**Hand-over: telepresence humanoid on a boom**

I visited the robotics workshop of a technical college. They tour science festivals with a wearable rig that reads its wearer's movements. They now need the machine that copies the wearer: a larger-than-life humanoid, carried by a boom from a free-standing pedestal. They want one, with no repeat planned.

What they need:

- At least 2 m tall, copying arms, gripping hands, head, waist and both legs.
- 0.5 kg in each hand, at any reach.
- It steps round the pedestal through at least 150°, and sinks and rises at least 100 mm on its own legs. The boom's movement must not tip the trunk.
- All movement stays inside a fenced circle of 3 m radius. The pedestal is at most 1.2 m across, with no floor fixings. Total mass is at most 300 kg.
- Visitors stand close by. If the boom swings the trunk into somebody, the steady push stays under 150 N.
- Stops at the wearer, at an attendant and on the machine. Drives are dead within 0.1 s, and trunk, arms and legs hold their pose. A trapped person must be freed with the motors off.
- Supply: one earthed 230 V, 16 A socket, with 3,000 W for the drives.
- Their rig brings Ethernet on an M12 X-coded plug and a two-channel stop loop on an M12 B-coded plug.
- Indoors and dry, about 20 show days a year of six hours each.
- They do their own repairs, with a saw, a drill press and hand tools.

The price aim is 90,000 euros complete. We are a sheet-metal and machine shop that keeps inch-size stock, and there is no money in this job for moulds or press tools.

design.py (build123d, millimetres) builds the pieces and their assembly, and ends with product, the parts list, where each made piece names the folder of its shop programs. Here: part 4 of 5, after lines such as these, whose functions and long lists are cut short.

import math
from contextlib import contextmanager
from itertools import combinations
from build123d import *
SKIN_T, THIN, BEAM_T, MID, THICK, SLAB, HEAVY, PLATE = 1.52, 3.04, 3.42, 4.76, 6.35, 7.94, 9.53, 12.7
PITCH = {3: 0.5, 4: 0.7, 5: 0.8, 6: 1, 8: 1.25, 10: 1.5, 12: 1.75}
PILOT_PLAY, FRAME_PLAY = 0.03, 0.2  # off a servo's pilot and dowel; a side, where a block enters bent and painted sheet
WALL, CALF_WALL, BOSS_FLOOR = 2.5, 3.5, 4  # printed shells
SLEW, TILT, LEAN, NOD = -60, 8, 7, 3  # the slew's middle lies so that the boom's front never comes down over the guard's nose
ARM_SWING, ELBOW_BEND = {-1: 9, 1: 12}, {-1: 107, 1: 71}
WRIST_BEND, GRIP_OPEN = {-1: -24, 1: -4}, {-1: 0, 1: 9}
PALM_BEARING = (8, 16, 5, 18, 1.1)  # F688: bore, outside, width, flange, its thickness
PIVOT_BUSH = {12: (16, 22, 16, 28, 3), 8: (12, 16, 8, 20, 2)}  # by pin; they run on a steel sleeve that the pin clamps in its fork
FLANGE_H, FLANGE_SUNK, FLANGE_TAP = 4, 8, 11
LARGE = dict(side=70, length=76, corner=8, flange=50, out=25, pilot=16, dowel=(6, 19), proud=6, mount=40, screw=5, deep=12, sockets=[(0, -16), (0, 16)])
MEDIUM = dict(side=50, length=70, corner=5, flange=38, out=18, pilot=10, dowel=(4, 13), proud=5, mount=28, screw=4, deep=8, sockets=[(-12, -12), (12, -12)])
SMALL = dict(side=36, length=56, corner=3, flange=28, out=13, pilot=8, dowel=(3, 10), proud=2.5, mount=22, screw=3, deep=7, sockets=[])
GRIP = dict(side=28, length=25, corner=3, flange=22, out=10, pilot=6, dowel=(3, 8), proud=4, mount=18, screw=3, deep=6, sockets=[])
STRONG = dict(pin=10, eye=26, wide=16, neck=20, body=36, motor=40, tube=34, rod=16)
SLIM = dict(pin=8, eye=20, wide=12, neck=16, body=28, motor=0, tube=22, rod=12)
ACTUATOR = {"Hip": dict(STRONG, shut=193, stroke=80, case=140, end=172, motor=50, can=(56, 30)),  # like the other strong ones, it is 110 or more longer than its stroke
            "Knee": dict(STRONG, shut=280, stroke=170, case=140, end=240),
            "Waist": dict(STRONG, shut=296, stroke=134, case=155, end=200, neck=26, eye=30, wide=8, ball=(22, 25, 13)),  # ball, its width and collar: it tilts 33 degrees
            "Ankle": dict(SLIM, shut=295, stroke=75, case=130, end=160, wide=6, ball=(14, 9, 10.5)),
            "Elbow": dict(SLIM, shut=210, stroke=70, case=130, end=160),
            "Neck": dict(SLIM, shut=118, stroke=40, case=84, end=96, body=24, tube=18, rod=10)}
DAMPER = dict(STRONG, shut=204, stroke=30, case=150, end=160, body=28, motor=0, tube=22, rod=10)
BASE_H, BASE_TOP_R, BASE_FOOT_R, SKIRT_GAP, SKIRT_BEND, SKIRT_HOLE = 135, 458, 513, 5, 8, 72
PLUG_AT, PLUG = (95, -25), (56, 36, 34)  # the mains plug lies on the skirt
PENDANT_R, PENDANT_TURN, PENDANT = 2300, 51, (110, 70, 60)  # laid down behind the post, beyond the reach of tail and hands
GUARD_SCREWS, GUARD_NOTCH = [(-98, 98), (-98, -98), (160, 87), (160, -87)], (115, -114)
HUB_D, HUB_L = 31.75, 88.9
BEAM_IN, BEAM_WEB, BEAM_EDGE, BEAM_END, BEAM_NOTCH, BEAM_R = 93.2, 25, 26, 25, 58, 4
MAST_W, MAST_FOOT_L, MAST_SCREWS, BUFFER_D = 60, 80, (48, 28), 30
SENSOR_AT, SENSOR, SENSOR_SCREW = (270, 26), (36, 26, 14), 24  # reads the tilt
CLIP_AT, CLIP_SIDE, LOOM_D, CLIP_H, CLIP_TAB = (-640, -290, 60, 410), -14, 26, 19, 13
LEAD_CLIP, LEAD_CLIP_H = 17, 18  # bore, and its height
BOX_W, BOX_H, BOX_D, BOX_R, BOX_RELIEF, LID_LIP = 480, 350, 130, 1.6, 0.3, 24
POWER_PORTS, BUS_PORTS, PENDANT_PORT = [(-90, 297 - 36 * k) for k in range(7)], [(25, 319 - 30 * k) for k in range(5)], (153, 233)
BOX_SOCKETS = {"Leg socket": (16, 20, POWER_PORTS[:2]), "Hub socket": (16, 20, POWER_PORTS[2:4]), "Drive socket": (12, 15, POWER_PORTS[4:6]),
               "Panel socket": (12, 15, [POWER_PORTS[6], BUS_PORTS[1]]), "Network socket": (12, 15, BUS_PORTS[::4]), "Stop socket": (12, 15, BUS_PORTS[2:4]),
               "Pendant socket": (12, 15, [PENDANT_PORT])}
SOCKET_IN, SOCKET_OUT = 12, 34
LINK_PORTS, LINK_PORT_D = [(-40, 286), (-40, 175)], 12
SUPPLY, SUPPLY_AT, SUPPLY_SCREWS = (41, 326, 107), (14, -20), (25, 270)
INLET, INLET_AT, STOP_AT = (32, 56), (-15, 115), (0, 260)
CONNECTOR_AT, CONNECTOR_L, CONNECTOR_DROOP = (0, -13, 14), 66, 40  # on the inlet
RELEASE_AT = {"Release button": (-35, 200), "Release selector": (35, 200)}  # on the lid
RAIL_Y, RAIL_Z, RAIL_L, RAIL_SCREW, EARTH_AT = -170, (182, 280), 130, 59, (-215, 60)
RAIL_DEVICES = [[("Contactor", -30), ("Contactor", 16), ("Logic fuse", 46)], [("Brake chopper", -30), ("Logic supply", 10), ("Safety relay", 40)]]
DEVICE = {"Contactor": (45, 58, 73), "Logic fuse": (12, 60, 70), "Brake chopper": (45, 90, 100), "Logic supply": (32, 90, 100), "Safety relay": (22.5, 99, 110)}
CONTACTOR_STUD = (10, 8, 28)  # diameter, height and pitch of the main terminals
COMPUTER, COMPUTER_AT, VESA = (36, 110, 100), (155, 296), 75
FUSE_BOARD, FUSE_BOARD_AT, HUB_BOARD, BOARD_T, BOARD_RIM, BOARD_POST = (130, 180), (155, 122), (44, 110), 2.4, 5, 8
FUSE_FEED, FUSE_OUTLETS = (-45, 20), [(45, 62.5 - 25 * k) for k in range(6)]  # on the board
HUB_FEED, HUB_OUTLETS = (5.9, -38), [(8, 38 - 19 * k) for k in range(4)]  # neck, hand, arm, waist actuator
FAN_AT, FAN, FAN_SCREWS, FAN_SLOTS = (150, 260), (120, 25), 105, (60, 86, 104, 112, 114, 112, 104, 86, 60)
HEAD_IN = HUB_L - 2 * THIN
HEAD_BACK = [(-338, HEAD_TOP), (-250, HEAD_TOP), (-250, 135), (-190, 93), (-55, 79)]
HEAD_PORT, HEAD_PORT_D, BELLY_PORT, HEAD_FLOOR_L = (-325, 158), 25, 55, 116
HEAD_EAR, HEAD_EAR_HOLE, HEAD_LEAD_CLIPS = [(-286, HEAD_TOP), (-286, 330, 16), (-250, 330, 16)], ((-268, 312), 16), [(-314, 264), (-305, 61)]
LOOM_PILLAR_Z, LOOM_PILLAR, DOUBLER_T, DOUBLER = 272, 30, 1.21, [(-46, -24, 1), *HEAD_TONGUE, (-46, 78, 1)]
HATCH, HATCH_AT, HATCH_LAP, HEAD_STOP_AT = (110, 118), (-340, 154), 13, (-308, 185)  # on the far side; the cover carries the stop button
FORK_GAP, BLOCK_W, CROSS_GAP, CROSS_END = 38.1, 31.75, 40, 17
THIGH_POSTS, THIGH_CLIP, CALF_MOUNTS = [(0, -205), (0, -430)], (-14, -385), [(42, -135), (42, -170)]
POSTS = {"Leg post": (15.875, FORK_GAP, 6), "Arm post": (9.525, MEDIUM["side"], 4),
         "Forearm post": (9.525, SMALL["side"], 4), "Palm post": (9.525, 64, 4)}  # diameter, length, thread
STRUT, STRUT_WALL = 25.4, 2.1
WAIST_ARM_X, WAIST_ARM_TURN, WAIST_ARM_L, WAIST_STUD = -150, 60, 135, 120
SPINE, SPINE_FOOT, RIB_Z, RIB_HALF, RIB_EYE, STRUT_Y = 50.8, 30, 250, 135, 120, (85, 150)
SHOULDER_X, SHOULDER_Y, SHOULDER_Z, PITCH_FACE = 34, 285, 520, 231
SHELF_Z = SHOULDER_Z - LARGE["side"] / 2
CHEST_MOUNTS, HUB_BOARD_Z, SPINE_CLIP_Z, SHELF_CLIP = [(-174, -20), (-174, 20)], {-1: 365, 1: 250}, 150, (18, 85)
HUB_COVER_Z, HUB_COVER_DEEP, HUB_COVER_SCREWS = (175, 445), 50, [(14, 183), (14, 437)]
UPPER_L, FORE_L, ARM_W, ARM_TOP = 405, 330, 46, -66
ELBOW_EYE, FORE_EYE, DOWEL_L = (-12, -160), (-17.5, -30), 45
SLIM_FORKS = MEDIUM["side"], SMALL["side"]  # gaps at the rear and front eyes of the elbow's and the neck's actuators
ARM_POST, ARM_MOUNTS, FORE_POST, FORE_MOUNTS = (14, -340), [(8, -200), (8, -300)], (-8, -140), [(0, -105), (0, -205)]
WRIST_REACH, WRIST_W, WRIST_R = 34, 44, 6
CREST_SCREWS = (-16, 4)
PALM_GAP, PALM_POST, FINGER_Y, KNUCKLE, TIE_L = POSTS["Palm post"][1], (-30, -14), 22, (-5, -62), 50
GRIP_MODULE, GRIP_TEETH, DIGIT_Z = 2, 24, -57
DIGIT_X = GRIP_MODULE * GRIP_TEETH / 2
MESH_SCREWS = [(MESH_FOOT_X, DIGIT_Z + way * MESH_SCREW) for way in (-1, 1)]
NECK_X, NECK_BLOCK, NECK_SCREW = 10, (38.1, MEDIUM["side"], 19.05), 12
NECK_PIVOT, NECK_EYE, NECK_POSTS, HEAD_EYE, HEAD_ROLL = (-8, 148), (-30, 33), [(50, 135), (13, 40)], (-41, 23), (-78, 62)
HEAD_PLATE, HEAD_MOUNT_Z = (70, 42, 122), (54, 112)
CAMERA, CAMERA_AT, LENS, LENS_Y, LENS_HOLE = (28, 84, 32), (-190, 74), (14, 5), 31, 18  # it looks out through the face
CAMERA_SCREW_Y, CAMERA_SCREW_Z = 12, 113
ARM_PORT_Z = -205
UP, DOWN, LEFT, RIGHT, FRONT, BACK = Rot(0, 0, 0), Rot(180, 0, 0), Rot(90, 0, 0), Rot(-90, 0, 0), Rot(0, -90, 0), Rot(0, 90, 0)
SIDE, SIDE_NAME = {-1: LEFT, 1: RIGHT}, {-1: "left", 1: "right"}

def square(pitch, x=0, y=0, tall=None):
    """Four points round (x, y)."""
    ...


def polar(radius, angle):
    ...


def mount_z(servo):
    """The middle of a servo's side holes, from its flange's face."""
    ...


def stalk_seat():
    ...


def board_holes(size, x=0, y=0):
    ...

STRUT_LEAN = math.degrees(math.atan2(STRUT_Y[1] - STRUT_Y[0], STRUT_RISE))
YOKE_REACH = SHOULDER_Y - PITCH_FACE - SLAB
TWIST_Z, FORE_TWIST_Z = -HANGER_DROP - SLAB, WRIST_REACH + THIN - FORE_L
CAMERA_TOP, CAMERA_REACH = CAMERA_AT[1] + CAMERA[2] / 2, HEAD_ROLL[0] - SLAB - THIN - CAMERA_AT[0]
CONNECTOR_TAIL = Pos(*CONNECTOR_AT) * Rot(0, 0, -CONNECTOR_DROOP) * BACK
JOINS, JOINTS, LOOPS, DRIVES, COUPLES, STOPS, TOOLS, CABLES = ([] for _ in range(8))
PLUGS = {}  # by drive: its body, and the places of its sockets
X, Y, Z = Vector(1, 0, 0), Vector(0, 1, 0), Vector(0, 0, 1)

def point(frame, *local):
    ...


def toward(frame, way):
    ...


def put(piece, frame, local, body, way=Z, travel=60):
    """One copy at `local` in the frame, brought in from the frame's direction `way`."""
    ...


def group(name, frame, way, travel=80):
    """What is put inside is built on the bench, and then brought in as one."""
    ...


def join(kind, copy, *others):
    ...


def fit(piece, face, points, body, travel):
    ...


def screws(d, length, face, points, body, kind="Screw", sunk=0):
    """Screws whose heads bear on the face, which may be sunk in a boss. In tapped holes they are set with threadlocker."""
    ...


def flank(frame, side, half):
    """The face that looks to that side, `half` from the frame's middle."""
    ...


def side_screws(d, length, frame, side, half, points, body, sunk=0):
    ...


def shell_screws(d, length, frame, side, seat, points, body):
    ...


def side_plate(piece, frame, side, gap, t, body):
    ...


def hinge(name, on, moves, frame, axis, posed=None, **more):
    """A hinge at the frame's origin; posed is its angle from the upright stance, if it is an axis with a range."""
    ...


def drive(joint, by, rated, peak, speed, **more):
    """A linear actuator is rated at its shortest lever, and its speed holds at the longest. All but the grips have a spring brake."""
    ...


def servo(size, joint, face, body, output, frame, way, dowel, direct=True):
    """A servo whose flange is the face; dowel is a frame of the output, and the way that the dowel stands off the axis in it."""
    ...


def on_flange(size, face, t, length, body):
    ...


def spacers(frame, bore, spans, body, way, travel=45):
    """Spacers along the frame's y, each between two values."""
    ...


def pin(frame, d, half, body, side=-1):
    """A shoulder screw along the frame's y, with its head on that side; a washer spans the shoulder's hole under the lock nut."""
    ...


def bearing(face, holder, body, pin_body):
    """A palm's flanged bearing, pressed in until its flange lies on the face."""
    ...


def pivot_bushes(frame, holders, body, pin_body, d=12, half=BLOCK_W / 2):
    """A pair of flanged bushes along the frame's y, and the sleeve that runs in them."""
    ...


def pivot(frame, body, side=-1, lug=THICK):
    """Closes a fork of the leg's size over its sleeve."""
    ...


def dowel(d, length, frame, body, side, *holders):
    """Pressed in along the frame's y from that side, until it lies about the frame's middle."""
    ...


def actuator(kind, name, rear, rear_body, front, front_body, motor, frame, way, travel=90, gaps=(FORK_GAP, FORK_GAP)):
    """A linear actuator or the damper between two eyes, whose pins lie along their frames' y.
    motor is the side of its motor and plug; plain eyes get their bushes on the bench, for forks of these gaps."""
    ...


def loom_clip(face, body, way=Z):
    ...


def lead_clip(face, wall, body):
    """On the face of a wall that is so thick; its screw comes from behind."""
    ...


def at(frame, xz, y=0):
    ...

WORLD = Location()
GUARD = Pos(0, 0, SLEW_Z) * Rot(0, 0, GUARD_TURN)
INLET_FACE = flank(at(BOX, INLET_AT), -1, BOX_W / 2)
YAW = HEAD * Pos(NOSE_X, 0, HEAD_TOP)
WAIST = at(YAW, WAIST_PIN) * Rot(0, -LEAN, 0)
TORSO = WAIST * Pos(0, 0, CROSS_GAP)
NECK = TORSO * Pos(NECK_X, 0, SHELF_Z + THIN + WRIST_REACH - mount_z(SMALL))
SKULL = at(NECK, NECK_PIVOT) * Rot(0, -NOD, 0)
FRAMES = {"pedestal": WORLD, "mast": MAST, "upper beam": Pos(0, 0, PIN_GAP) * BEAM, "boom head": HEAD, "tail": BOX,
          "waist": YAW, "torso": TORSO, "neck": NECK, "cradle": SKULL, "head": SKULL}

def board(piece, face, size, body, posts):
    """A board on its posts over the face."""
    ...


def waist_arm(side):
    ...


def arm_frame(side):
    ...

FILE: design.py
def build_torso():
    body, roll, rib_x = "torso", TORSO * Rot(0, 0, 90), -SPINE / 2 - STRUT / 2
    with group("waist cross", WAIST, Z):
        cross = put("Cross block", WAIST, UP, "waist cross")
        pivot_bushes(WAIST, [cross], "waist cross", "waist")
        pivot_bushes(roll, [cross], "waist cross", body)
    pivot(WAIST, "waist")
    with group(body, TORSO, Z):
        spine, rib = put("Spine", TORSO, UP, body), put("Rib", TORSO, Pos(rib_x, 0, RIB_Z), body, -X)
        join("weld", spine, rib, *(side_plate("Spine lug", roll, side, FORK_GAP, THICK, body) for side in SIDE))
        struts = [put("Strut", TORSO, Pos(rib_x, side * STRUT_Y[0], RIB_Z + STRUT / 2) * Rot(0, 0, 90 - 90 * side) * Rot(-STRUT_LEAN, 0, 0), body) for side in SIDE]
        join("weld", rib, *struts)
        join("weld", put("Keel", TORSO, Pos(-SPINE / 2, THIN / 2, 0) * LEFT, body, -X), spine, rib)
        join("weld", put("Shoulder plate", TORSO, Pos(0, 0, SHELF_Z - THICK), body), spine, *struts)
        for side, name in SIDE_NAME.items():
            face = flank(at(TORSO, (SHOULDER_X, SHOULDER_Z)), side, PITCH_FACE) * Rot(0, 0, 90)
            servo("Large", f"{name} shoulder pitch", face, body, f"{name} yoke", TORSO, Z, (arm_frame(side), -Z))
            lead_clip(TORSO * Pos(SHELF_CLIP[0], side * SHELF_CLIP[1], SHELF_Z) * Rot(0, 0, 90), THICK, body)
            screws(5, 16, TORSO * Pos(SHOULDER_X, side * (PITCH_FACE + mount_z(LARGE)), SHELF_Z - THICK) * DOWN, square(LARGE["mount"]), body)
        for z in HUB_BOARD_Z.values():
            back = TORSO * Pos(SPINE / 2, 0, z) * Plane.YZ.location
            fit("Board pillar", back, board_holes(HUB_BOARD), body, 10)
            board("Hub board", back, HUB_BOARD, body, BOARD_POST)
        loom_clip(at(TORSO, (SPINE / 2, SPINE_CLIP_Z)) * BACK * Rot(0, 0, 180), body)
        put("Hub cover", TORSO, UP, body, X)
        for side in SIDE:
            side_screws(3, 8, TORSO, side, SPINE / 2 + FRAME_PLAY + WALL, HUB_COVER_SCREWS, body)
    pivot(roll, body)
    hinge("waist pitch", "waist", "waist cross", WAIST, -Y, LEAN)
    hinge("waist roll", "waist cross", body, TORSO, X, 0)
    stand_off, pair = (ACTUATOR["Waist"]["ball"][1] + STRUT) / 2, []
    for side, name in SIDE_NAME.items():
        low, high = waist_arm(side) * Pos(WAIST_STUD, -stand_off, 0), TORSO * Pos(rib_x - stand_off, side * RIB_EYE, RIB_Z) * Rot(0, 0, -90)
        pair.append(actuator("Waist", f"{name} waist actuator", low, "waist", high, body, side * Y, YAW, side * Y - X * 0.1))
        for eye, link in ((low, "waist"), (high, body)):
            pin(eye * Pos(0, STRUT / 2, 0), STRONG["pin"], stand_off, link)
    drive("waist pitch", pair[0], 120, 180, 30, **{"with": "waist roll"})
    drive("waist roll", pair[1], 120, 180, 30, **{"with": "waist pitch"})


def digit(piece, pad, frame, y, body, side):
    """A finger or thumb at that y, slid on from the side with its pad glued to it."""
    with group(f"{body} {y:g}", frame, side * Y, 85):
        copy = put(piece, frame, Pos(0, y + THICK / 2, 0) * LEFT, body)
        join("glue", put(pad, frame, Pos(0, y + THICK / 2, 0) * LEFT, body, Y), copy)
    return copy


def build_hand(side, HAND, wrist):
    name, half = SIDE_NAME[side], PALM_GAP / 2
    palm, fingers, thumb = (f"{name} {link}" for link in ("palm", "fingers", "thumb"))
    FINGER, THUMB = (at(HAND, (way * DIGIT_X, DIGIT_Z)) * Rot(0, -way * GRIP_OPEN[side], 0) for way in (-1, 1))
    grip, seat = at(HAND, (DIGIT_X, DIGIT_Z), -side * (half - GRIP["length"] - FLANGE_H)) * SIDE[side], half - PALM_BEARING[4]
    with group(f"{name} palm", HAND, -side * Y, 20):
        plate = side_plate("Palm plate", HAND, -side, PALM_GAP, THIN, palm)
        servo("Grip", f"{name} grip", grip, palm, thumb, grip, Z, (THUMB, X))
        side_screws(3, 8, HAND, -side, half + THIN, square(GRIP["mount"], DIGIT_X, DIGIT_Z), palm)
        shift = -side * (half - GRIP["length"] - FLANGE_H) + side * THICK / 2
        thumb_copy = digit("Thumb", "Thumb pad", THUMB, shift, thumb, side)
        on_flange("Grip", THUMB * at(HAND, (DIGIT_X, DIGIT_Z)).inverse() * grip, THICK, 12, thumb)
        put("Mesh guard", at(HAND, (0, DIGIT_Z)), SIDE[side], palm, -X, 90)
        fit("Guard screw", flank(HAND, -side, half + THIN), [(x, side * z) for x, z in MESH_SCREWS], palm, 15)
        bearing(flank(FINGER, side, -half), plate, palm, fingers)
        put("Palm post", at(HAND, PALM_POST), Pos(0, half, 0) * LEFT, palm, side * Y)
        side_screws(4, 10, HAND, -side, half + THIN, [PALM_POST], palm)
    on_flange("Small", flank(HAND, -side, half), THIN, 10, palm)
    with group(fingers, HAND, -X, 70):  # fingers and spacers are stacked and tied, and their teeth slid into the guard
        digits = [digit("Finger", "Finger pad", FINGER, side * FINGER_Y, fingers, -side)]
        for piece, y in (("Middle finger", 0), ("Finger", -FINGER_Y)):
            spacers(FINGER, 8, [(side * (y + FINGER_Y - THICK / 2), side * (y + THICK / 2))], fingers, -side * Y)
            digits.append(digit(piece, "Finger pad", FINGER, side * y, fingers, -side))
        dowel(5, TIE_L, at(FINGER, KNUCKLE), fingers, -side, *digits)
    spacers(FINGER, 8, [(s * (FINGER_Y + THICK / 2), s * seat) for s in SIDE], fingers, -X)
    with group(f"{name} palm cover", HAND, side * Y, 20):
        cover = side_plate("Palm cover", HAND, side, PALM_GAP, THIN, palm)
        for frame, body in ((FINGER, fingers), (HAND, wrist)):
            bearing(flank(frame, -side, -half), cover, palm, body)
        join("snap", put("Palm plug", flank(at(HAND, (DIGIT_X, DIGIT_Z)), side, half + THIN), UP, palm, Z, 12), cover)
    side_screws(4, 10, HAND, side, half + THIN, [PALM_POST], palm)
    fit("Pin 8x70", flank(FINGER, side, seat + PALM_BEARING[2]), [(0, 0)], fingers, 90)
    fit("Lock nut M6", flank(FINGER, -side, seat + PALM_BEARING[2]), [(0, 0)], fingers, 22)
    fit("Pin 8x8", flank(HAND, side, SMALL["length"] / 2 + 8), [(0, 0)], wrist, 22)
    hinge(f"{name} wrist", wrist, palm, HAND, Y, WRIST_BEND[side])
    hinge(f"{name} grip", palm, thumb, THUMB, -Y, GRIP_OPEN[side])
    hinge(f"{name} fingers", palm, fingers, FINGER, Y)
    COUPLES.append({"follows": f"{name} fingers", "drive": f"{name} grip", "ratio": 1, "between": [digits[1], thumb_copy]})
    TOOLS.append({"on": plate, "at": point(HAND, 0, 0, -130), "payload_kg": 0.5})


def build_shoulder(side):
    name = SIDE_NAME[side]
    yoke, hanger = f"{name} yoke", f"{name} hanger"
    ARM = FRAMES[yoke] = FRAMES[hanger] = arm_frame(side)
    top, pitch_flange, roll_flange = LARGE["side"] / 2 + SLAB, flank(ARM, side, PITCH_FACE - SHOULDER_Y), ARM * Pos(mount_z(LARGE), 0, 0) * FRONT
    put("Shoulder yoke", ARM, Plane((0, -side * YOKE_REACH, top), x_dir=-side * Y, z_dir=-Z).location, yoke, side * Y)
    on_flange("Large", pitch_flange, SLAB, 16, yoke)
    servo("Large", f"{name} shoulder roll", roll_flange, yoke, hanger, ARM, side * Y, (ARM, Z))
    screws(5, 16, ARM * Pos(0, 0, top), square(LARGE["mount"]), yoke)
    put("Shoulder crest", ARM, Pos(0, 0, top), yoke)
    screws(4, 10, ARM * Pos(0, 0, top + BOSS_FLOOR), [(x, 0) for x in CREST_SCREWS], yoke, sunk=90)
    with group(f"{name} arm", ARM, -X, 130):
        build_arm(side, ARM, hanger)
    on_flange("Large", roll_flange, SLAB, 16, hanger)
    hinge(f"{name} shoulder pitch", "torso", yoke, pitch_flange, side * Z, ARM_SWING[side])
    hinge(f"{name} shoulder roll", yoke, hanger, roll_flange, -side * Z, 0)


def build_arm(side, ARM, hanger):
    name, half, fore_half = SIDE_NAME[side], MEDIUM["side"] / 2 + THIN, SMALL["side"] / 2 + MID
    upper, fore, wrist = (f"{name} {link}" for link in ("upper arm", "forearm", "wrist"))
    ELBOW = ARM * Pos(0, 0, -UPPER_L)
    FORE = ELBOW * Rot(0, ELBOW_BEND[side], 0)
    WRIST = FORE * Pos(0, 0, -FORE_L)
    HAND = WRIST * Rot(0, WRIST_BEND[side], 0)
    FRAMES.update({upper: ARM, fore: FORE, wrist: WRIST, f"{name} palm": HAND})
    twist_flange, fore_flange = ARM * Pos(0, 0, TWIST_Z) * Rot(0, 0, 90), FORE * Pos(0, 0, FORE_TWIST_Z) * DOWN * Rot(0, 0, 90)
    servo("Medium", f"{name} arm twist", twist_flange, upper, hanger, ARM, Z, (ARM, X))
    put("Arm hanger", ARM, Pos(mount_z(LARGE), 0, TWIST_Z) * Rot(0, 0, 180), hanger)
    on_flange("Medium", twist_flange, SLAB, 16, hanger)
    for s in SIDE:
        side_plate("Arm plate", ARM, s, MEDIUM["side"], THIN, upper)
        side_screws(4, 10, ARM, s, half, square(MEDIUM["mount"], 0, TWIST_Z + mount_z(MEDIUM)), upper)
    put("Arm post", at(ARM, ARM_POST), Pos(0, MEDIUM["side"] / 2, 0) * LEFT, upper, X)
    for s in SIDE:
        side_screws(4, 10, ARM, s, half, [ARM_POST], upper)
    rear, front = at(ARM, ELBOW_EYE), at(FORE, FORE_EYE)
    with group(fore, ARM, -X, 60):
        servo("Small", f"{name} forearm twist", fore_flange, fore, wrist, FORE, Z, (FORE, -Y))
        plates = []
        for s in SIDE:
            plates.append(side_plate("Forearm plate", FORE, s, SMALL["side"], MID, fore))
            side_screws(3, 10, FORE, s, fore_half, square(SMALL["mount"], 0, FORE_TWIST_Z - mount_z(SMALL)), fore)
        pivot_bushes(FORE, plates, fore, upper, 8, fore_half)
        put("Forearm post", at(FORE, FORE_POST), Pos(0, SMALL["side"] / 2, 0) * LEFT, fore, X)
        for s in SIDE:
            side_screws(4, 12, FORE, s, fore_half, [FORE_POST], fore)
        drive(f"{name} elbow", actuator("Elbow", f"{name} elbow actuator", rear, upper, front, fore, -X, ARM, Z, gaps=SLIM_FORKS), 12, 18, 90)
        dowel(8, DOWEL_L, front, fore, -1, *plates)
    for frame in (ELBOW, rear):
        pin(frame, SLIM["pin"], half, upper, side)
    put("Servo bracket", WRIST, Pos(SMALL["side"] / 2, 0, WRIST_REACH + THIN) * DOWN, wrist, -Z)
    on_flange("Small", fore_flange, THIN, 10, wrist)
    servo("Small", f"{name} wrist", flank(WRIST, -side, PALM_GAP / 2), wrist, f"{name} palm", WRIST, -X, (HAND, X))
    screws(3, 8, WRIST * Pos(SMALL["side"] / 2 + THIN, 0, 0) * BACK, square(SMALL["mount"]), wrist)
    build_hand(side, HAND, wrist)
    for s, shell in zip(SIDE, "AB"):
        put(f"Arm shell {shell}", ARM, UP, upper, s * Y, 70)
        shell_screws(3, 8, ARM, s, half, ARM_MOUNTS, upper)
    put(f"{name.title()} forearm shell", FORE, UP, fore, side * Y)
    shell_screws(4, 8, FORE, side, fore_half, FORE_MOUNTS, fore)
    hinge(f"{name} arm twist", hanger, upper, twist_flange, Z, 0)
    hinge(f"{name} elbow", upper, fore, ELBOW, Y, ELBOW_BEND[side])
    hinge(f"{name} forearm twist", fore, wrist, fore_flange, Z, 0)


def build_neck():
    half, cradle_half = NECK_BLOCK[1] / 2 + THIN, SMALL["side"] / 2 + MID
    foot = TORSO * Pos(NECK_X, 0, SHELF_Z)
    put("Servo bracket", foot, Pos(SMALL["side"] / 2, 0, 0), "torso")
    screws(3, 8, foot * Pos(0, 0, THIN), square(SMALL["out"]), "torso")
    servo("Small", "neck yaw", NECK, "torso", "neck", NECK, -X, (NECK, X))
    screws(3, 8, NECK * Pos(SMALL["side"] / 2 + THIN, 0, mount_z(SMALL)) * BACK, square(SMALL["mount"]), "torso")
    put("Neck block", NECK, UP, "neck")
    on_flange("Small", NECK, NECK_BLOCK[2], 25, "neck")
    for side in SIDE:
        side_plate("Neck cheek", NECK, side, NECK_BLOCK[1], THIN, "neck")
        side_screws(4, 10, NECK, side, half, [(way * NECK_SCREW, NECK_BLOCK[2] / 2) for way in (-1, 1)], "neck")
    for spot in NECK_POSTS:
        put("Arm post", at(NECK, spot), Pos(0, NECK_BLOCK[1] / 2, 0) * LEFT, "neck", X)
    for side in SIDE:
        fit("Wide washer", flank(NECK, side, half), [(x, -side * z) for x, z in NECK_POSTS], "neck", 10)
        side_screws(4, 12, NECK, side, half + 1, NECK_POSTS, "neck")
    rear, front, flange = at(NECK, NECK_EYE), at(SKULL, HEAD_EYE), at(SKULL, HEAD_ROLL) * FRONT * Rot(0, 0, 90)
    with group("cradle", NECK, -X):
        servo("Small", "neck roll", flange, "cradle", "head", SKULL, Z, (SKULL, Y))
        plates = []
        for side in SIDE:
            plates.append(side_plate("Cradle plate", SKULL, side, SMALL["side"], MID, "cradle"))
            side_screws(3, 10, SKULL, side, cradle_half, square(SMALL["mount"], HEAD_ROLL[0] - mount_z(SMALL), HEAD_ROLL[1]), "cradle")
        pivot_bushes(SKULL, plates, "cradle", "neck", 8, cradle_half)
        drive("neck pitch", actuator("Neck", "neck actuator", rear, "neck", front, "cradle", X, NECK, -Z, gaps=SLIM_FORKS), 4, 6, 90)
        dowel(8, DOWEL_L, front, "cradle", -1, *plates)
    for frame in (SKULL, rear):
        pin(frame, SLIM["pin"], half, "neck")
    put("Head plate", SKULL, Pos(HEAD_ROLL[0] - SLAB, 0, 0) * Plane.YZ.location, "head", -X)
    on_flange("Small", flange, SLAB, 16, "head")
    with group("camera", SKULL, -X):
        put("Camera", at(SKULL, CAMERA_AT), UP, "head")
        put("Camera bracket", SKULL, Pos(CAMERA_AT[0] + CAMERA_REACH, 0, CAMERA_TOP), "head")
        screws(4, 8, SKULL * Pos(CAMERA_AT[0], 0, CAMERA_TOP + THIN), [(0, way * CAMERA_SCREW_Y) for way in (-1, 1)], "head")
    screws(4, 10, at(SKULL, (CAMERA_AT[0] + CAMERA_REACH, CAMERA_SCREW_Z)) * FRONT, [(0, way * CAMERA_SCREW_Y) for way in (-1, 1)], "head")
    put("Chest shell", TORSO, UP, "torso", -X, 160)
    fit("Tapping screw 19", TORSO * Pos(0, 0, SHELF_Z - THICK) * DOWN, CHEST_MOUNTS, "torso", 21)
    for side, name in SIDE_NAME.items():
        shell = put(f"{name.title()} head shell", SKULL, UP, "head", side * Y, 110)
        shell_screws(4, 12, SKULL, side, HEAD_PLATE[0] / 2, [(HEAD_ROLL[0] - SLAB / 2, z) for z in HEAD_MOUNT_Z], "head")
        if side < 0:
            join("glue", put("Stalk", SKULL * stalk_seat(), UP, "head", Z, 20), shell)
    hinge("neck yaw", "torso", "neck", NECK, Z, 0)
    hinge("neck pitch", "neck", "cradle", SKULL, -Y, NOD)
    hinge("neck roll", "cradle", "head", flange, Z, 0)


# ======== Electrics inside the box and the shells
# Rail 230 V, 16 A: plug, cord, inlet with switch and breaker, both supplies; earth to a stud in the box, and on to the drives' supply and the lid's stud.
# Rail 24 V logic, 4 A, always on, from a supply of its own behind the 2 A rail fuse: computer, safety relay, both contactor coils, fan,
#   tilt sensor, camera, and the brake release. Its minus is linked to the drives' minus, which is the return of the release and the reference of the bus.
# Rail 48 V drives: the 3000 W supply gives 62 A, and 94 A for 4 s, through two DC contactors in series to the fuse board. With 85% efficiency
#   and all brakes released, the 31 drives draw 50 A at their ratings and would draw 85 A at their peaks; the computer caps their total at 62 A.
#   The chopper, on the drives' side of the contactors,
#   burns what they give back above 54 V; the red link outside the box puts its thermostat into the coils' circuit.
# Stop: the buttons on the lid, on the boom head, on the pendant and at the operator's rig lie in series in both channels of the safety relay.
#   It drops both contactors, which cut the supply and its stored charge off the drives within 40 ms, and it tells the computer. The 4 mF behind
#   them hold 2 J above the 36 V at which the drivers shut off and the spring brakes fall in: 20 ms more at 100 W. The grips go limp.
#   The relay closes again only by the pendant's reset button, from outside the sweep, and only if both mirror contacts report open.
#   Its third contact works the supply's remote input, so the contactors close dead and the soft start charges the drives.
# Brake release, to free a person: only while the relay is off, its break contact feeds 24 V to the hold-to-run button on the lid. The selector
#   beside it passes that to one release core: either leg, either arm (the neck with the left), the waist actuators, the yaw, or the slew.
#   A release input lifts the brake through a diode and cannot feed the motor; a helper takes the weight of what is released.
# Bus: seven CAN lines at 1 Mbit/s, one from a port of the computer to each socket of the long column. Each is one chain of 15 m at most, with 120 ohms
#   at the port and at the far end: switched on in the last ankle actuator, the yaw and slew servos and the tilt sensor, and R1 on a hub board.
#   From a hub the line runs out along each branch and back on a second pair, which the last plug joins to the first; so no stub is longer than
#   a T-plug. A bridge plug, simplified, carries it over the right board's unused neck outlet.
# Each drive holds its own driver, encoder and brake output, and is chained plug to plug by one lead with 48 V, CAN and release. Rated / peak current:
#   F1, F2  20 A, 2.5 mm2, 11.6 / 18.5 A   each leg: hip roll, hip pitch, knee, two ankle actuators
#   F3, F4  25 A, 4 mm2, 12.4 / 22.5 A     through the loom, each to its own hub board, and from that one's fuses:
#           15 A, 1.5 mm2, 7.6 / 14.4 A      shoulder pitch, shoulder roll, arm twist, elbow
#           5 A, 0.75 mm2, 2.5 / 3.8 A       waist actuator
#           3 A, 0.34 mm2, 1.1 / 2.1 A       forearm twist, wrist, grip
#           3 A, 0.34 mm2, 1.2 / 2.2 A       neck yaw, pitch and roll, on the left board only
#   F5, F6  3 A, 0.5 mm2, 1.5 / 2.5 A      waist yaw; slew
# The long column of sockets, from the top: F1 to F6, and the tilt sensor. The middle column: the camera's network and supply, the boom head's stop,
#   and the stop and network of the operator's rig, which share the second pale cord. The lone socket takes the pendant.
# Where two leads end on one socket, they share a T-plug
# The leads gather in a boot at the loom's mouth; those beside the loom, and the cords, are tied to it

def cable(d, finish, *route):
    """A cable through points (body, x, y, z) in that body's frame, or from and to plugs, which it meets in line."""
    spots = [(p[0], p[1].position if isinstance(p[1], Location) else (FRAMES[p[0]] * Pos(*p[1:])).position) for p in route]
    through = []
    for k, (body, spot) in enumerate(spots):
        ways = [(b[1] - a[1]).normalized() for a, b in zip(spots[max(k - 1, 0):k + 1], spots[max(k, 1):k + 2])]
        way = Vector(toward(route[k][1], -Z if k else Z)) if isinstance(route[k][1], Location) else sum(ways, Vector()).normalized()
        through.append([body, [round(v, 1) for v in spot], [round(v, 3) for v in way]])
    CABLES.append({"d": d, "finish": finish, "through": through})


def plug(drive_name, way=Z):
    """The drive's socket that lies furthest that way in its body's frame."""
    body, sockets = PLUGS[drive_name]
    return body, max(sockets, key=lambda socket: socket.position.dot(Vector(toward(FRAMES.get(body, WORLD), way))))


def on(body, *points):
    return [(body, *p) for p in points]


def hub_plug(side, spot):
    return SPINE / 2 + BOARD_POST + BOARD_T + 1, spot[0], HUB_BOARD_Z[side] + spot[1]


BLACK, WHITE, LEAD_GREY, RED = "black rubber", "white plastic", "grey plastic", "red plastic"

def wire_box():
    front, (board_y, board_z), supply_top = SKIN_T - BOX_D / 2, FUSE_BOARD_AT, SKIN_T + PLATE + SUPPLY[2]
    first, second, fuse, chopper, logic, relay = ((RAIL_Y + y, z, DEVICE[name][1] / 2) for z, row in zip(RAIL_Z, RAIL_DEVICES) for name, y in row)
    top, foot = (lambda device, x, way=way: (x, device[0], device[1] + way * device[2]) for way in (1, -1))
    lead = lambda d, finish, *points: cable(d, finish, *on("tail", *points))
    inlet, lug = 26 - BOX_W / 2, (front + 4.5, EARTH_AT[0], EARTH_AT[1] - 12)
    stud = lambda device, way: (front + DEVICE["Contactor"][2] + CONTACTOR_STUD[1], device[0], device[1] + way * CONTACTOR_STUD[2] / 2)
    for x, finish in ((-20, "brown plastic"), (-8, "blue plastic")):
        lead(3, finish, (x, inlet, 116), (x + 14, -199, 104), (x + 30, SUPPLY_AT[1] - SUPPLY[1] / 2, 92))
    lead(2, "brown plastic", (-24, inlet, 125), (-32, -180, 132), (-36, -140, 136), foot(fuse, -36))
    lead(2, "brown plastic", top(fuse, -10), (-4, -140, 222), foot(logic, 2))
    lead(2, "blue plastic", (-6, inlet, 125), (12, -198, 140), (22, -176, 190), foot(logic, 14))
    lead(3, "green plastic", (INLET_AT[0], inlet, 100), (-25, -200, 76), (-42, -206, 50), lug)
    lead(3, "green plastic", lug, (-35, -204, 38), (-10, -200, 42), (10, SUPPLY_AT[1] - SUPPLY[1] / 2, 50))
    lead(3, "green plastic", lug, (-30, -224, 36), (0, -226, 62), (30, -224, 36), (-lug[0], *lug[1:]))
    feed = lambda way: (front + 9, board_y + FUSE_FEED[0], board_z + way * FUSE_FEED[1])
    lead(8, RED, (22, -160, supply_top), (38, -176, 146), (36, -194, 164), stud(first, -1))
    lead(8, RED, stud(first, 1), (42, -177, 198), stud(second, 1))
    lead(8, RED, stud(second, -1), (42, -130, 166), (26, -40, 160), (2, 50, 172), (-24, 92, 176), feed(1))
    lead(8, BLACK, (22, 30, supply_top), (18, 50, 160), (-8, 92, 156), feed(-1))
    lead(4, RED, stud(second, -1), (48, -164, 180), (52, -190, 208), foot(chopper, 30))
    lead(4, BLACK, (30, -110, supply_top), (54, -120, 150), (54, -160, 208), (28, -190, 218), foot(chopper, 18))
    lead(2, BLACK, top(logic, 22), (32, -160, 337), (46, -158, 326), (48, -154, 270), (46, -146, 190), (40, -120, 146), (30, -110, supply_top))  # the common minus
    lead(3, LEAD_GREY, foot(relay, 43), (50, -112, 196), (48, -90, 146), (22, -80, supply_top))  # the remote input
    lead(3, LEAD_GREY, top(relay, -30), (-30, -112, 341), (-26, 40, 326), (-16, 112, 318), (front + COMPUTER[0], 130, 314))  # the relay's state
    for finish, x, way in ((RED, 6, 1), (BLACK, 22, -1)):
        lead(2, finish, top(logic, x), (x, -140, 340), top(relay, x))
        lead(2, finish, top(logic, x - 40), (x - 40, -140, 335), (x - 36, -90, 338), (x - 30, 40, 334), (x - 22, 110, 310), (front + COMPUTER[0], 125, COMPUTER_AT[1] - way * 6))
        lead(2, finish, top(logic, way * 3 - 8), (way * 3 - 6, -130, 340), (way * 3 + 14, 20, 330), (way * 3 + 28, 72, 304), (BOX_D / 2 - 14, FAN_AT[0] - FAN[0] / 2, 280 + way * 3))
        lead(2, finish, foot(relay, x + 16), (x + 8, -140, 220), top(second, x / 2 - 8))
        lead(2, finish, top(second, x / 2 - 44), (x / 2 - 44, -175, 224), top(first, x / 2 - 44))
        lead(3, LEAD_GREY, (BOX_D / 2 - 30, way * 4, STOP_AT[1]), (x - 4, -40, 290), (x + 14, -104, 340), top(relay, x + 20))
    lead(3, LEAD_GREY, foot(relay, -44), (-46, -138, 220), top(second, -50))  # the mirror contacts
    (x, high), (_, low) = LINK_PORTS
    lead(5, RED, (x, chopper[0] - DEVICE["Brake chopper"][0] / 2, high), (x, -BOX_W / 2 - 4, high), (x + 6, -272, 255), (x + 6, -272, 205), (x, -BOX_W / 2 - 4, low),
         (x, first[0] - DEVICE["Contactor"][0] / 2, low))
    socket = lambda y, z: (SOCKET_IN - BOX_D / 2, y, z)
    port = lambda x, k: (x, COMPUTER_AT[0] - COMPUTER[1] / 2, 330 - 12 * k)
    button, selector = ((BOX_D / 2 - 30, y, z) for y, z in RELEASE_AT.values())
    lead(2, RED, foot(relay, 30), (24, -104, 210), (16, -54, 200), button)
    lead(2, RED, button, (14, 0, 200), selector)
    for k, ((y, z), (u, v)) in enumerate(zip(POWER_PORTS, FUSE_OUTLETS)):
        lead(8 if k < 4 else 5, LEAD_GREY, (front + 9, board_y + u, board_z + v), (-24, board_y + 10, board_z + v), (-20, 40, (z + board_z + v) / 2), (-22, y + 30, z), socket(y, z))
        lead(3, RED, selector, (8, 26, 208 - 3 * k), (-8, -30, (z + selector[2]) / 2), (-20, y + 14, z), socket(y, z))
    for k, (y, z) in enumerate(POWER_PORTS):  # the CAN lines
        lead(4, LEAD_GREY, port(-36, k), (-34, 50, 322 - 16 * k), (-33, y + 60, z + 14), (-34, y + 14, z + 4), socket(y, z))
    for k, (y, z) in enumerate(BOX_SOCKETS["Network socket"][2]):
        lead(4, LEAD_GREY, port(-48, 5 * k), (-42, 62, z + 12 * k), (-40, y + 10, z), socket(y, z))
    for y, z in BOX_SOCKETS["Panel socket"][2]:  # 24 V for tilt sensor and camera
        lead(3, LEAD_GREY, top(logic, -46), (-46, -146, 340), (-44, -110, 336), (-40, y - 16, z + 16), socket(y, z))
    for k, (y, z) in enumerate((*BOX_SOCKETS["Stop socket"][2], PENDANT_PORT)):  # the outer stop buttons, and the reset
        lead(4, LEAD_GREY, socket(y, z), (-30, y - 6, z + 4), (-12 + 6 * k, -70, 200), (-6 + 8 * k, -108, 216), foot(relay, -4 + 8 * k))


def wire_boom():
    clip, out = BEAM_WEB + CLIP_H, -BOX_D / 2 - SOCKET_OUT
    mouth = ("upper beam", 540, CLIP_SIDE, clip)
    for k, (y, z) in enumerate(POWER_PORTS + BUS_PORTS[:-2]):
        row = k % len(POWER_PORTS)
        cable(8 if k < 4 else 5, LEAD_GREY, *on("tail", (out, y, z), (out - 50 + 4 * row, y - 4, z - 36), (out - 14 + 2 * row, -84 - 2 * k, 10 - 4 * row), (out - 36, -88 - 2 * k, -34 - 6 * row)),
              ("upper beam", 574, -58, clip - 10 - 2 * row), mouth)
    rings = [x - CLIP_TAB for x in CLIP_AT[::-1]]
    cable(LOOM_D - 2, BLACK, mouth, *on("upper beam", *((x, CLIP_SIDE, clip) for x in rings)),
          *on("boom head", (-71, -8, 108), (-140, 0, 149), (-184, 0, 212), *((HEAD_BACK[1][0] + LOOM_PILLAR + CLIP_H, 0, LOOM_PILLAR_Z + z) for z in (-4, 26)), (-226, 0, 350), (-278, 0, 372), (-351, 0, 368)),
          *on("waist", (30, 0, 75), (-15, 0, 92)),  # one free bight from the boom head's clip to the spine's takes the waist's yaw, pitch and roll
          *on("torso", (56, 0, -30), (54, 0, 50), *((SPINE / 2 + CLIP_H, 0, z) for z in (SPINE_CLIP_Z - 35, SPINE_CLIP_Z, HUB_COVER_Z[0]))))
    cable(4, BLACK, mouth, *on("upper beam", (490, 4, clip), (440, 6, clip), (-150, 7, clip), (-600, 8, clip)), *on("boom head", (-60, 16, 132), (-150, 18, 200), (-196, 22, 320), (-280, 18, 350), (-370, 22, 330)),
          *on("waist", (10, 28, 76), (-30, 26, 112)), *on("torso", (60, 22, 40), (44, 34, 200), (50, 36, 440), (56, 36, 520)), *on("neck", (62, 40, 60), (50, 40, 140)),
          *on("head", (10, 38, 24), (-30, 42, 60), (-100, 48, 76), (-145, 24, 74), (CAMERA_AT[0] + CAMERA[0] / 2, 20, CAMERA_AT[1])))
    (x, z), inside = HEAD_PORT, LEAD_CLIP_H - HEAD_IN / 2
    for d, y, end in ((8, -38, -1), (8, -47, 1), (5, -30, 0), (4, -55, 2)):
        shift, lift = (end * 4.3, 0) if abs(end) == 1 else (0, 7.5 - 7.5 * end)
        spare = [(78, y, clip), (30, y - 4, 98), (-20, y, clip), (-57, y, clip), (-135, y - 4, 88), (-214, y, clip), (-270, y, BEAM_WEB + 10)] if end == 0 else [(-150, y, BEAM_WEB + 10)]
        route = [mouth, *on("upper beam", (470, y, BEAM_WEB + 10), (200, y, BEAM_WEB + 10), *spare, (-500, y, BEAM_WEB + 10)),
                 *on("boom head", (-40, -60 + shift, 98 + lift), (-170, -62, 104 + shift + lift), (-270, -90, 142 + shift + lift), (x + shift + 8, -64, z + lift), (x + shift, -44, z + lift), (x + shift, -34, z + lift))]
        if end == 0:
            route += [*on("boom head", (x + 4, -12, z - 14), (x + 4, 0, 108), (x - 17, 8, 88)), plug("waist yaw", X)]
        elif end == 2:
            route += on("boom head", (x - 2, -16, z + 10), (x - 8, -22, 235), *((HEAD_LEAD_CLIPS[0][0] + run, inside, HEAD_LEAD_CLIPS[0][1]) for run in (-4, 10)),
                        (-276, -22, 238), (-272, -20, 150), (-298, -20, 170), (HEAD_STOP_AT[0], HUB_L / 2 + SKIN_T - 30, HEAD_STOP_AT[1]))
        else:
            route += [*on("boom head", (x + shift - 6, 8, z - 20), (x - 30, shift - 14, 78), *((HEAD_LEAD_CLIPS[1][0] + run, inside + shift, HEAD_LEAD_CLIPS[1][1]) for run in (-8, 12)),
                          (-257, shift - 10, 50), (-254, shift, 14), (-282, shift, -22),
                          (-350, 2 * shift, -62), (-450, 4 * shift, -88), (-515, 7 * shift, -50), (-505, 8 * shift, 60), (-496, 12 * shift, 165), (-512, 13.6 * shift, 212)), plug(f"{SIDE_NAME[end]} hip roll", -end * Y)]
        cable(d, BLACK, *route)
    cable(5, BLACK, plug("slew", -Y), *on("pedestal", *(point(GUARD, *p) for p in ((180, -8, 7), (130, -62, 6), (*GUARD_NOTCH, 6), (112, -150, -20), (100, -200, -130), (40, -230, -110), (-10, -190, 30)))),
          *on("upper beam", (100, 70, -10), (150, 60, BEAM_WEB + 10), (300, 46, BEAM_WEB + 22), (440, 20, BEAM_WEB + 26)), mouth)
    cable(4, BLACK, *on("upper beam", (SENSOR_AT[0] + SENSOR[0] / 2, SENSOR_AT[1], BEAM_WEB + 9), (330, 14, BEAM_WEB + 8), (460, 8, BEAM_WEB + 8)), mouth)
    top = BASE_H + 5
    hang = lambda k: [*on("upper beam", (430, -20 - 10 * k, clip + 24), (140, -24 - 10 * k, clip + 20), (50 - 8 * k, -70, 26)), *on("mast", (8 - 9 * k, -132, -70), (-14 - 9 * k, -158, -200), (-24 - 9 * k, -146, -330)),
                      *on("pedestal", (-12, -64 - 9 * k, 500), (-48 - 9 * k, 0, 330))]
    drop = lambda k: [*hang(k), *on("pedestal", (10, 140 + 12 * k, top + 50), (100, 290 + 12 * k, top + 8), (110 - 14 * k, 400, top + 2), (10 + 20 * k, 420 - 20 * k, top), (-70 + 20 * k, 320, top), (-45, 140 + 30 * k, top), (70, 60 + 20 * k, top), (170 + 15 * k, -20, top))]
    coil = lambda k: on("pedestal", *((45 + polar(125 - 4 * n - 14 * k, -90 * n)[0], -165 + polar(105 - 3 * n - 14 * k, -90 * n)[1], top + 9 * k + 1.5 * n) for n in range(10)))
    cable(8, WHITE, ("tail", INLET_FACE * CONNECTOR_TAIL * Pos(0, 0, CONNECTOR_L)), *on("tail", (52, -274, 34), (14, -300, 20), (-50, -270, 2), (-110, -190, -8)), *drop(0), *coil(0),
          *on("pedestal", (PLUG_AT[0] - 75, PLUG_AT[1] - 45, BASE_H + 32), (PLUG_AT[0] - PLUG[0] / 2, PLUG_AT[1], BASE_H + PLUG[2] / 2)))
    cable(6, WHITE, *on("tail", (out, *BUS_PORTS[-1]), (-150, 20, 140)), *drop(1), *coil(1))
    cable(4, WHITE, *on("tail", (out, *BUS_PORTS[-2]), (-132, 24, 196), (-150, 20, 140)))
    floor = Rot(0, 0, PENDANT_TURN)
    spare = [(PENDANT_R - 300 + polar(100, -90 * n)[0], 130 + polar(100, -90 * n)[1], 4 + n) for n in range(-1, 5)]
    cable(6, BLACK, *on("tail", (out, *PENDANT_PORT), (-140, 150, 190), (-160, 90, 40)), *hang(2), *on("pedestal", (16, 128, top + 56), (130, 290, top + 8), (200, 394, top), (226, 434, top - 14), (244, 462, 84), (266, 500, 16)),
          *on("pedestal", *(point(floor, *p) for p in ((700, 130, 3), (1400, 190, 3), *spare, (PENDANT_R - 150, 10, 12), (PENDANT_R - PENDANT[0] / 2, 0, PENDANT[2] / 2)))))


def wire_leg(side):
    name, half = SIDE_NAME[side], FORK_GAP / 2 + THICK + LEAD_CLIP_H
    hip, thigh, shin = (f"{name} {link}" for link in ("hip", "thigh", "shin"))
    cable(8, BLACK, plug(f"{name} hip roll", side * Y), *on(hip, (50, -side * 48, 64), (44, -side * 24, 94), (-20, -side * 14, 100), (-80, -side * 18, 94), (-125, -side * 36, 62), (-185, -side * 40, 10),
                                                            (-196, -side * 54, -65), (-225, -side * 24, -74)), plug(f"{name} hip actuator"))
    cable(8, BLACK, plug(f"{name} hip actuator"), (hip, -236, side * 10, -80),
          *on(thigh, (-135, side * 26, -180), (-116, side * 20, -245), (-110, side * 16, -335), (-78, side * 16, -363), (-49, side * 16, -350), (-43, side * 8, -282)), plug(f"{name} knee actuator"))
    cable(8, BLACK, plug(f"{name} knee actuator"), *on(thigh, (-42, -side * 18, -274), (-32, -side * 40, -320), *((THIGH_CLIP[0], -side * half, THIGH_CLIP[1] + up) for up in (10, -14)), (-34, -side * 34, -450), (-38, -side * 8, -495), (-28, 0, -545)),
          *on(shin, (-27, 0, 4), (-22, 0, -24), (-12, 0, -70), (10, 0, -140), (66, -2, -168), (87, -10, -207)), plug(f"{name} ankle actuator 1"))
    cable(8, BLACK, plug(f"{name} ankle actuator 1"), *on(shin, (82, -20, -220), (89, -29, -187), (87, -14, -165), (87, 14, -165), (89, 29, -187), (82, 20, -220)), plug(f"{name} ankle actuator 2"))


def wire_arm(side):
    name, clip_z = SIDE_NAME[side], SHELF_Z + LEAD_CLIP_H
    yoke, upper, fore, wrist, palm = (f"{name} {link}" for link in ("yoke", "upper arm", "forearm", "wrist", "palm"))

    def to_shoulder(outlet, lane):
        x, y, z = hub_plug(side, HUB_OUTLETS[outlet])
        return on("torso", (x, y, z), (54, side * 8 + lane, z + 22), (56, side * 12 + lane, HUB_COVER_Z[1]), (56, side * 24 + lane, 486), (36, side * 52, clip_z + lane + 2),
                  *((SHELF_CLIP[0], side * (SHELF_CLIP[1] + run), clip_z + lane) for run in (-6, 8)))
    cable(7, BLACK, *to_shoulder(2, -4), plug(f"{name} shoulder pitch", -X))
    cable(7, BLACK, plug(f"{name} shoulder pitch", X), *on("torso", (54, side * 124, 540), (62, side * 140, 582), (70, side * 200, 590)), *on(yoke, (66, -side * 52, 40), (68, -side * 26, 8)), plug(f"{name} shoulder roll", -side * Y))
    cable(7, BLACK, plug(f"{name} shoulder roll", side * Y), *on(yoke, (63, side * 20, -10), (76, side * 28, -42)),
          *on(upper, (63, side * 15, -110), (63, side * 10, -161), (39, side * 10, -175), (18, side * 11, -165)), plug(f"{name} arm twist", side * Y))
    cable(7, BLACK, plug(f"{name} arm twist", -side * Y), *on(upper, (12, -side * 14, -180), (2, -side * 19, -227), (-42, -side * 15, -245), (-60, -side * 5, -212)), plug(f"{name} elbow actuator"))
    cable(7, BLACK, *to_shoulder(1, 4), *on("torso", (26, side * 122, 524), (44, side * 150, 590), (60, side * 205, 602)), *on(yoke, (80, -side * 40, 40), (84, -side * 8, -20)),
          *on(upper, (60, 0, -110), (48, 0, -165), (60, 0, ARM_PORT_Z + 4), (86, 0, ARM_PORT_Z - 8), (146, 0, -340), (144, 0, -432), (96, 0, -468), (20, 0, -446)),
          *on(fore, (50, -side * 16, -60), (54, -side * 18, -170), (54, -side * 6, -230)), plug(f"{name} forearm twist", X))
    cable(4, BLACK, plug(f"{name} forearm twist", -X), *on(fore, (-33, -side * 12, -240), (-28, -side * 40, -252), (-28, -side * 42, -282)), *on(wrist, (-36, -side * 12, 22), (-16, side * 16, 31)), plug(f"{name} wrist", Z))
    cable(4, BLACK, plug(f"{name} wrist", -Z), *on(palm, (9, side * 25, -52), (35, side * 19, -52), (38, side * 9, -22), (27, -side * 4, -16), (21, -side * 18, -26)), plug(f"{name} grip", Z))


def wire_torso():
    for side, name in SIDE_NAME.items():
        feed, outlet = hub_plug(side, HUB_FEED), hub_plug(side, HUB_OUTLETS[3])
        cable(9, BLACK, *on("torso", (SPINE / 2 + CLIP_H, side * 5, HUB_COVER_Z[0]), (48 if side > 0 else 58, side * 5, feed[2] - 24), feed))
        start = on("torso", outlet, (51, 9 + side * 5, outlet[2] - 16), (56, side * 27, outlet[2] - 27), (52, side * 48, outlet[2] - 42))
        if side < 0:
            route = [*on("torso", (52, -50, 230), (50, -40, 90)), *on("waist", (5, -44, 185), (-20, -64, 140), (-110, -110, 160), (-190, -235, 130), (-225, -235, 80))]
        else:
            route = [*on("torso", (20, 100, 180), (-60, 175, 170), (-130, 200, 110)), *on("waist", (-285, 230, 150), (-245, 235, 80))]
        cable(6, BLACK, *start, *route, plug(f"{name} waist actuator"))
    cable(4, BLACK, *on("torso", hub_plug(-1, HUB_OUTLETS[0]), (50, 2, 422), (52, 0, 458), (48, -26, 496), (22, -38, 502)), plug("neck yaw", -Y))
    cable(4, BLACK, plug("neck yaw", Y), ("torso", 26, 40, 510), *on("neck", (46, 28, 0), (44, 6, 36), (16, 0, 62)), plug("neck actuator"))
    cable(4, BLACK, plug("neck actuator"), *on("neck", (25, 0, 86), (80, 0, 120), (88, 0, 168)), *on("cradle", (30, 0, 26), (-8, 0, 24)), plug("neck roll", -Z))


def lay_cables():
    wire_box()
    wire_boom()
    wire_torso()
    for side in SIDE:
        wire_leg(side)
        wire_arm(side)


# ======== The pieces' materials and names

STEEL, ALU, BENT_ALU = "mild steel S235", "aluminium 6061-T6", "aluminium 5052-H32"
EYE_BUSHES = [(STRONG["pin"], FORK_GAP), (DAMPER["pin"], MAST_W - 2 * THICK), *((SLIM["pin"], gap) for gap in SLIM_FORKS)]  # pin, and the gap of its fork
GREY, DARK, PALE = "#55575a paint", "#3c3b3d paint", "aluminium"
MADE = [(STEEL, GREY, ["Base plate", "Base leg", "Post socket", "Socket floor", "Post", "Post plug", "Slew plate", "Stop block", "Slew striker", "Mast foot", "Mast cheek", "Pivot hub",
                       "Lower beam", "Upper beam", "Web pad", "Damper lug", "Lock lug", "Tail upright", "Head skin", "Tongue doubler", "Head back", "Head belly", "Head floor"]),
        (STEEL, "zinc steel", ["Box seat", "Slew wheel", "Wheel rim"]),
        (STEEL, DARK, ["Pelvis arm", "Pelvis column", "Pelvis plate", "Hip beam", "Hip lug", "Hip rib", "Hip doubler", "Waist beam", "Waist cheek", "Waist arm", "Spine", "Spine lug",
                       "Rib", "Keel", "Strut", "Shoulder plate", "Shoulder yoke", "Arm hanger"]),
        ("structural steel S355", DARK, ["Yaw shaft"]),
        ("steel DC01", "#33363f paint", ["Control box", "Box lid"]),
        ("steel DC01", GREY, ["Hatch cover"]),
        ("steel C45", "blackened steel", ["Slew housing", "Slew spindle", "Slew cap", "Yaw cap", "Yaw gear", "Yaw pinion"]),
        ("steel C45", "steel", ["Slew spacer", "Spacer 10x38.1", *(f"Pivot sleeve {d}" for d in PIVOT_BUSH)]),
        ("phosphor bronze", "bronze", [f"Eye bush {d}x{gap:g}" for d, gap in EYE_BUSHES]),
        (BENT_ALU, "#77777a paint", ["Skirt"]),
        (BENT_ALU, DARK, ["Shin sleeve", "Guard ring", "Camera bracket"]),
        (ALU, GREY, ["Yaw deck"]),
        ("structural steel S355", "zinc steel", ["Servo bracket"]),
        (ALU, PALE, ["Yaw servo plate", "Pivot block", "Cross block", "Thigh plate", "Shin plate", "Sole", "Ankle lug", "Heel post", "Arm plate",
                     "Forearm plate", "Palm plate", "Palm cover", "Finger", "Middle finger", "Thumb", "Neck block", "Cradle plate", "Head plate", *POSTS]),
        (ALU, "#6c6a64 paint", ["Neck cheek"]),
        ("rubber", "black rubber", ["Tread"]),
        ("silicone", "white rubber", ["Finger pad", "Thumb pad"]),
        ("FR4", "green", ["Fuse board", "Hub board"]),
        ("PA12", "#c4c4c0 paint", ["Mesh guard"]),
        ("PA12", DARK, ["Left head shell", "Right head shell", "Stalk", "Chest shell", "Shoulder crest", "Arm shell A", "Arm shell B", "Left forearm shell", "Right forearm shell",
                        "Left outer thigh shell", "Left inner thigh shell", "Right outer thigh shell", "Right inner thigh shell", "Calf shell", "Foot shell", "Heel shell",
                        "Slew guard", "Slew guard nose", "Hub cover"])]
SCREW_STANDARD = {"Screw": "ISO7380", "Cap screw": "ISO4762", "Sunk screw": "ISO10642"}
BRAKE, DRIVER = "spring brake with release input", "CAN driver with switchable 120 ohm terminator"
SERVO_NAME = {"Large": (f"servo actuator 48 V 100 W, strain wave 100:1, crossed-roller output bearing for 124 N m, {BRAKE}, {DRIVER}, 17-bit encoder", 850, 150),
              "Medium": (f"servo actuator 48 V 50 W, planetary 120:1, {BRAKE}, {DRIVER}, 14-bit encoder", 470, 70),
              "Small": (f"servo 48 V 15 W, spur 200:1, {BRAKE}, {DRIVER}, 12-bit encoder", 180, 25),
              "Grip": (f"servo 48 V 10 W, spur 200:1 that turns back by hand, {DRIVER}, 12-bit encoder", 55, 10),
              "Flat": (f"flat servo actuator 48 V 60 W, strain wave 100:1, 25 N m rated and 50 peak, crossed-roller output bearing for 90 N m, {BRAKE}, {DRIVER}, multiturn encoder", 720, 150)}
ACTUATOR_NAME = {"Hip": ("48 V 150 W 2000 N, ball screw 12 x 4", 880, 170), "Knee": ("48 V 150 W 1000 N, ball screw 12 x 4", 850, 220),
                 "Waist": ("48 V 100 W 1100 N, ball screw 12 x 4, wide-angle ball eyes", 800, 230), "Ankle": ("48 V 30 W 450 N, ball screw, ball eyes", 290, 90),
                 "Elbow": ("48 V 50 W 700 N, ball screw", 310, 70), "Neck": ("48 V 15 W 160 N, ball screw", 115, 25)}
SOCKET_NAME = {"Leg socket": "M17 hybrid panel socket and plug, key 1, 48 V 20 A, with CAN and release pins",
               "Hub socket": "M17 hybrid panel socket and plug, key 2, 48 V 26 A, with CAN and release pins",
               "Drive socket": "M12 hybrid panel socket and plug, Y-coded, 48 V 6 A, with CAN and release pins",
               "Panel socket": "M12 panel socket and plug, A-coded, 5 pins, 24 V 4 A and CAN",
               "Network socket": "M12 panel socket and plug, X-coded, Ethernet",
               "Stop socket": "M12 panel socket and plug, B-coded, for two stop channels",
               "Pendant socket": "M12 panel socket and plug, A-coded, 8 pins, for two stop channels and reset"}


def thread(mouth, d, depth, male=False, pitch=None):
    return {"male": male, "d": d, "pitch": pitch or PITCH[d], "from": point(mouth, 0, 0, 0), "to": point(mouth, 0, 0, -depth)}


def unit(name, grams, finish, material="steel", threads=()):
    return {"bought": name, "grams": grams, "finish": finish, "material": material, **({"threads": list(threads)} if threads else {})}
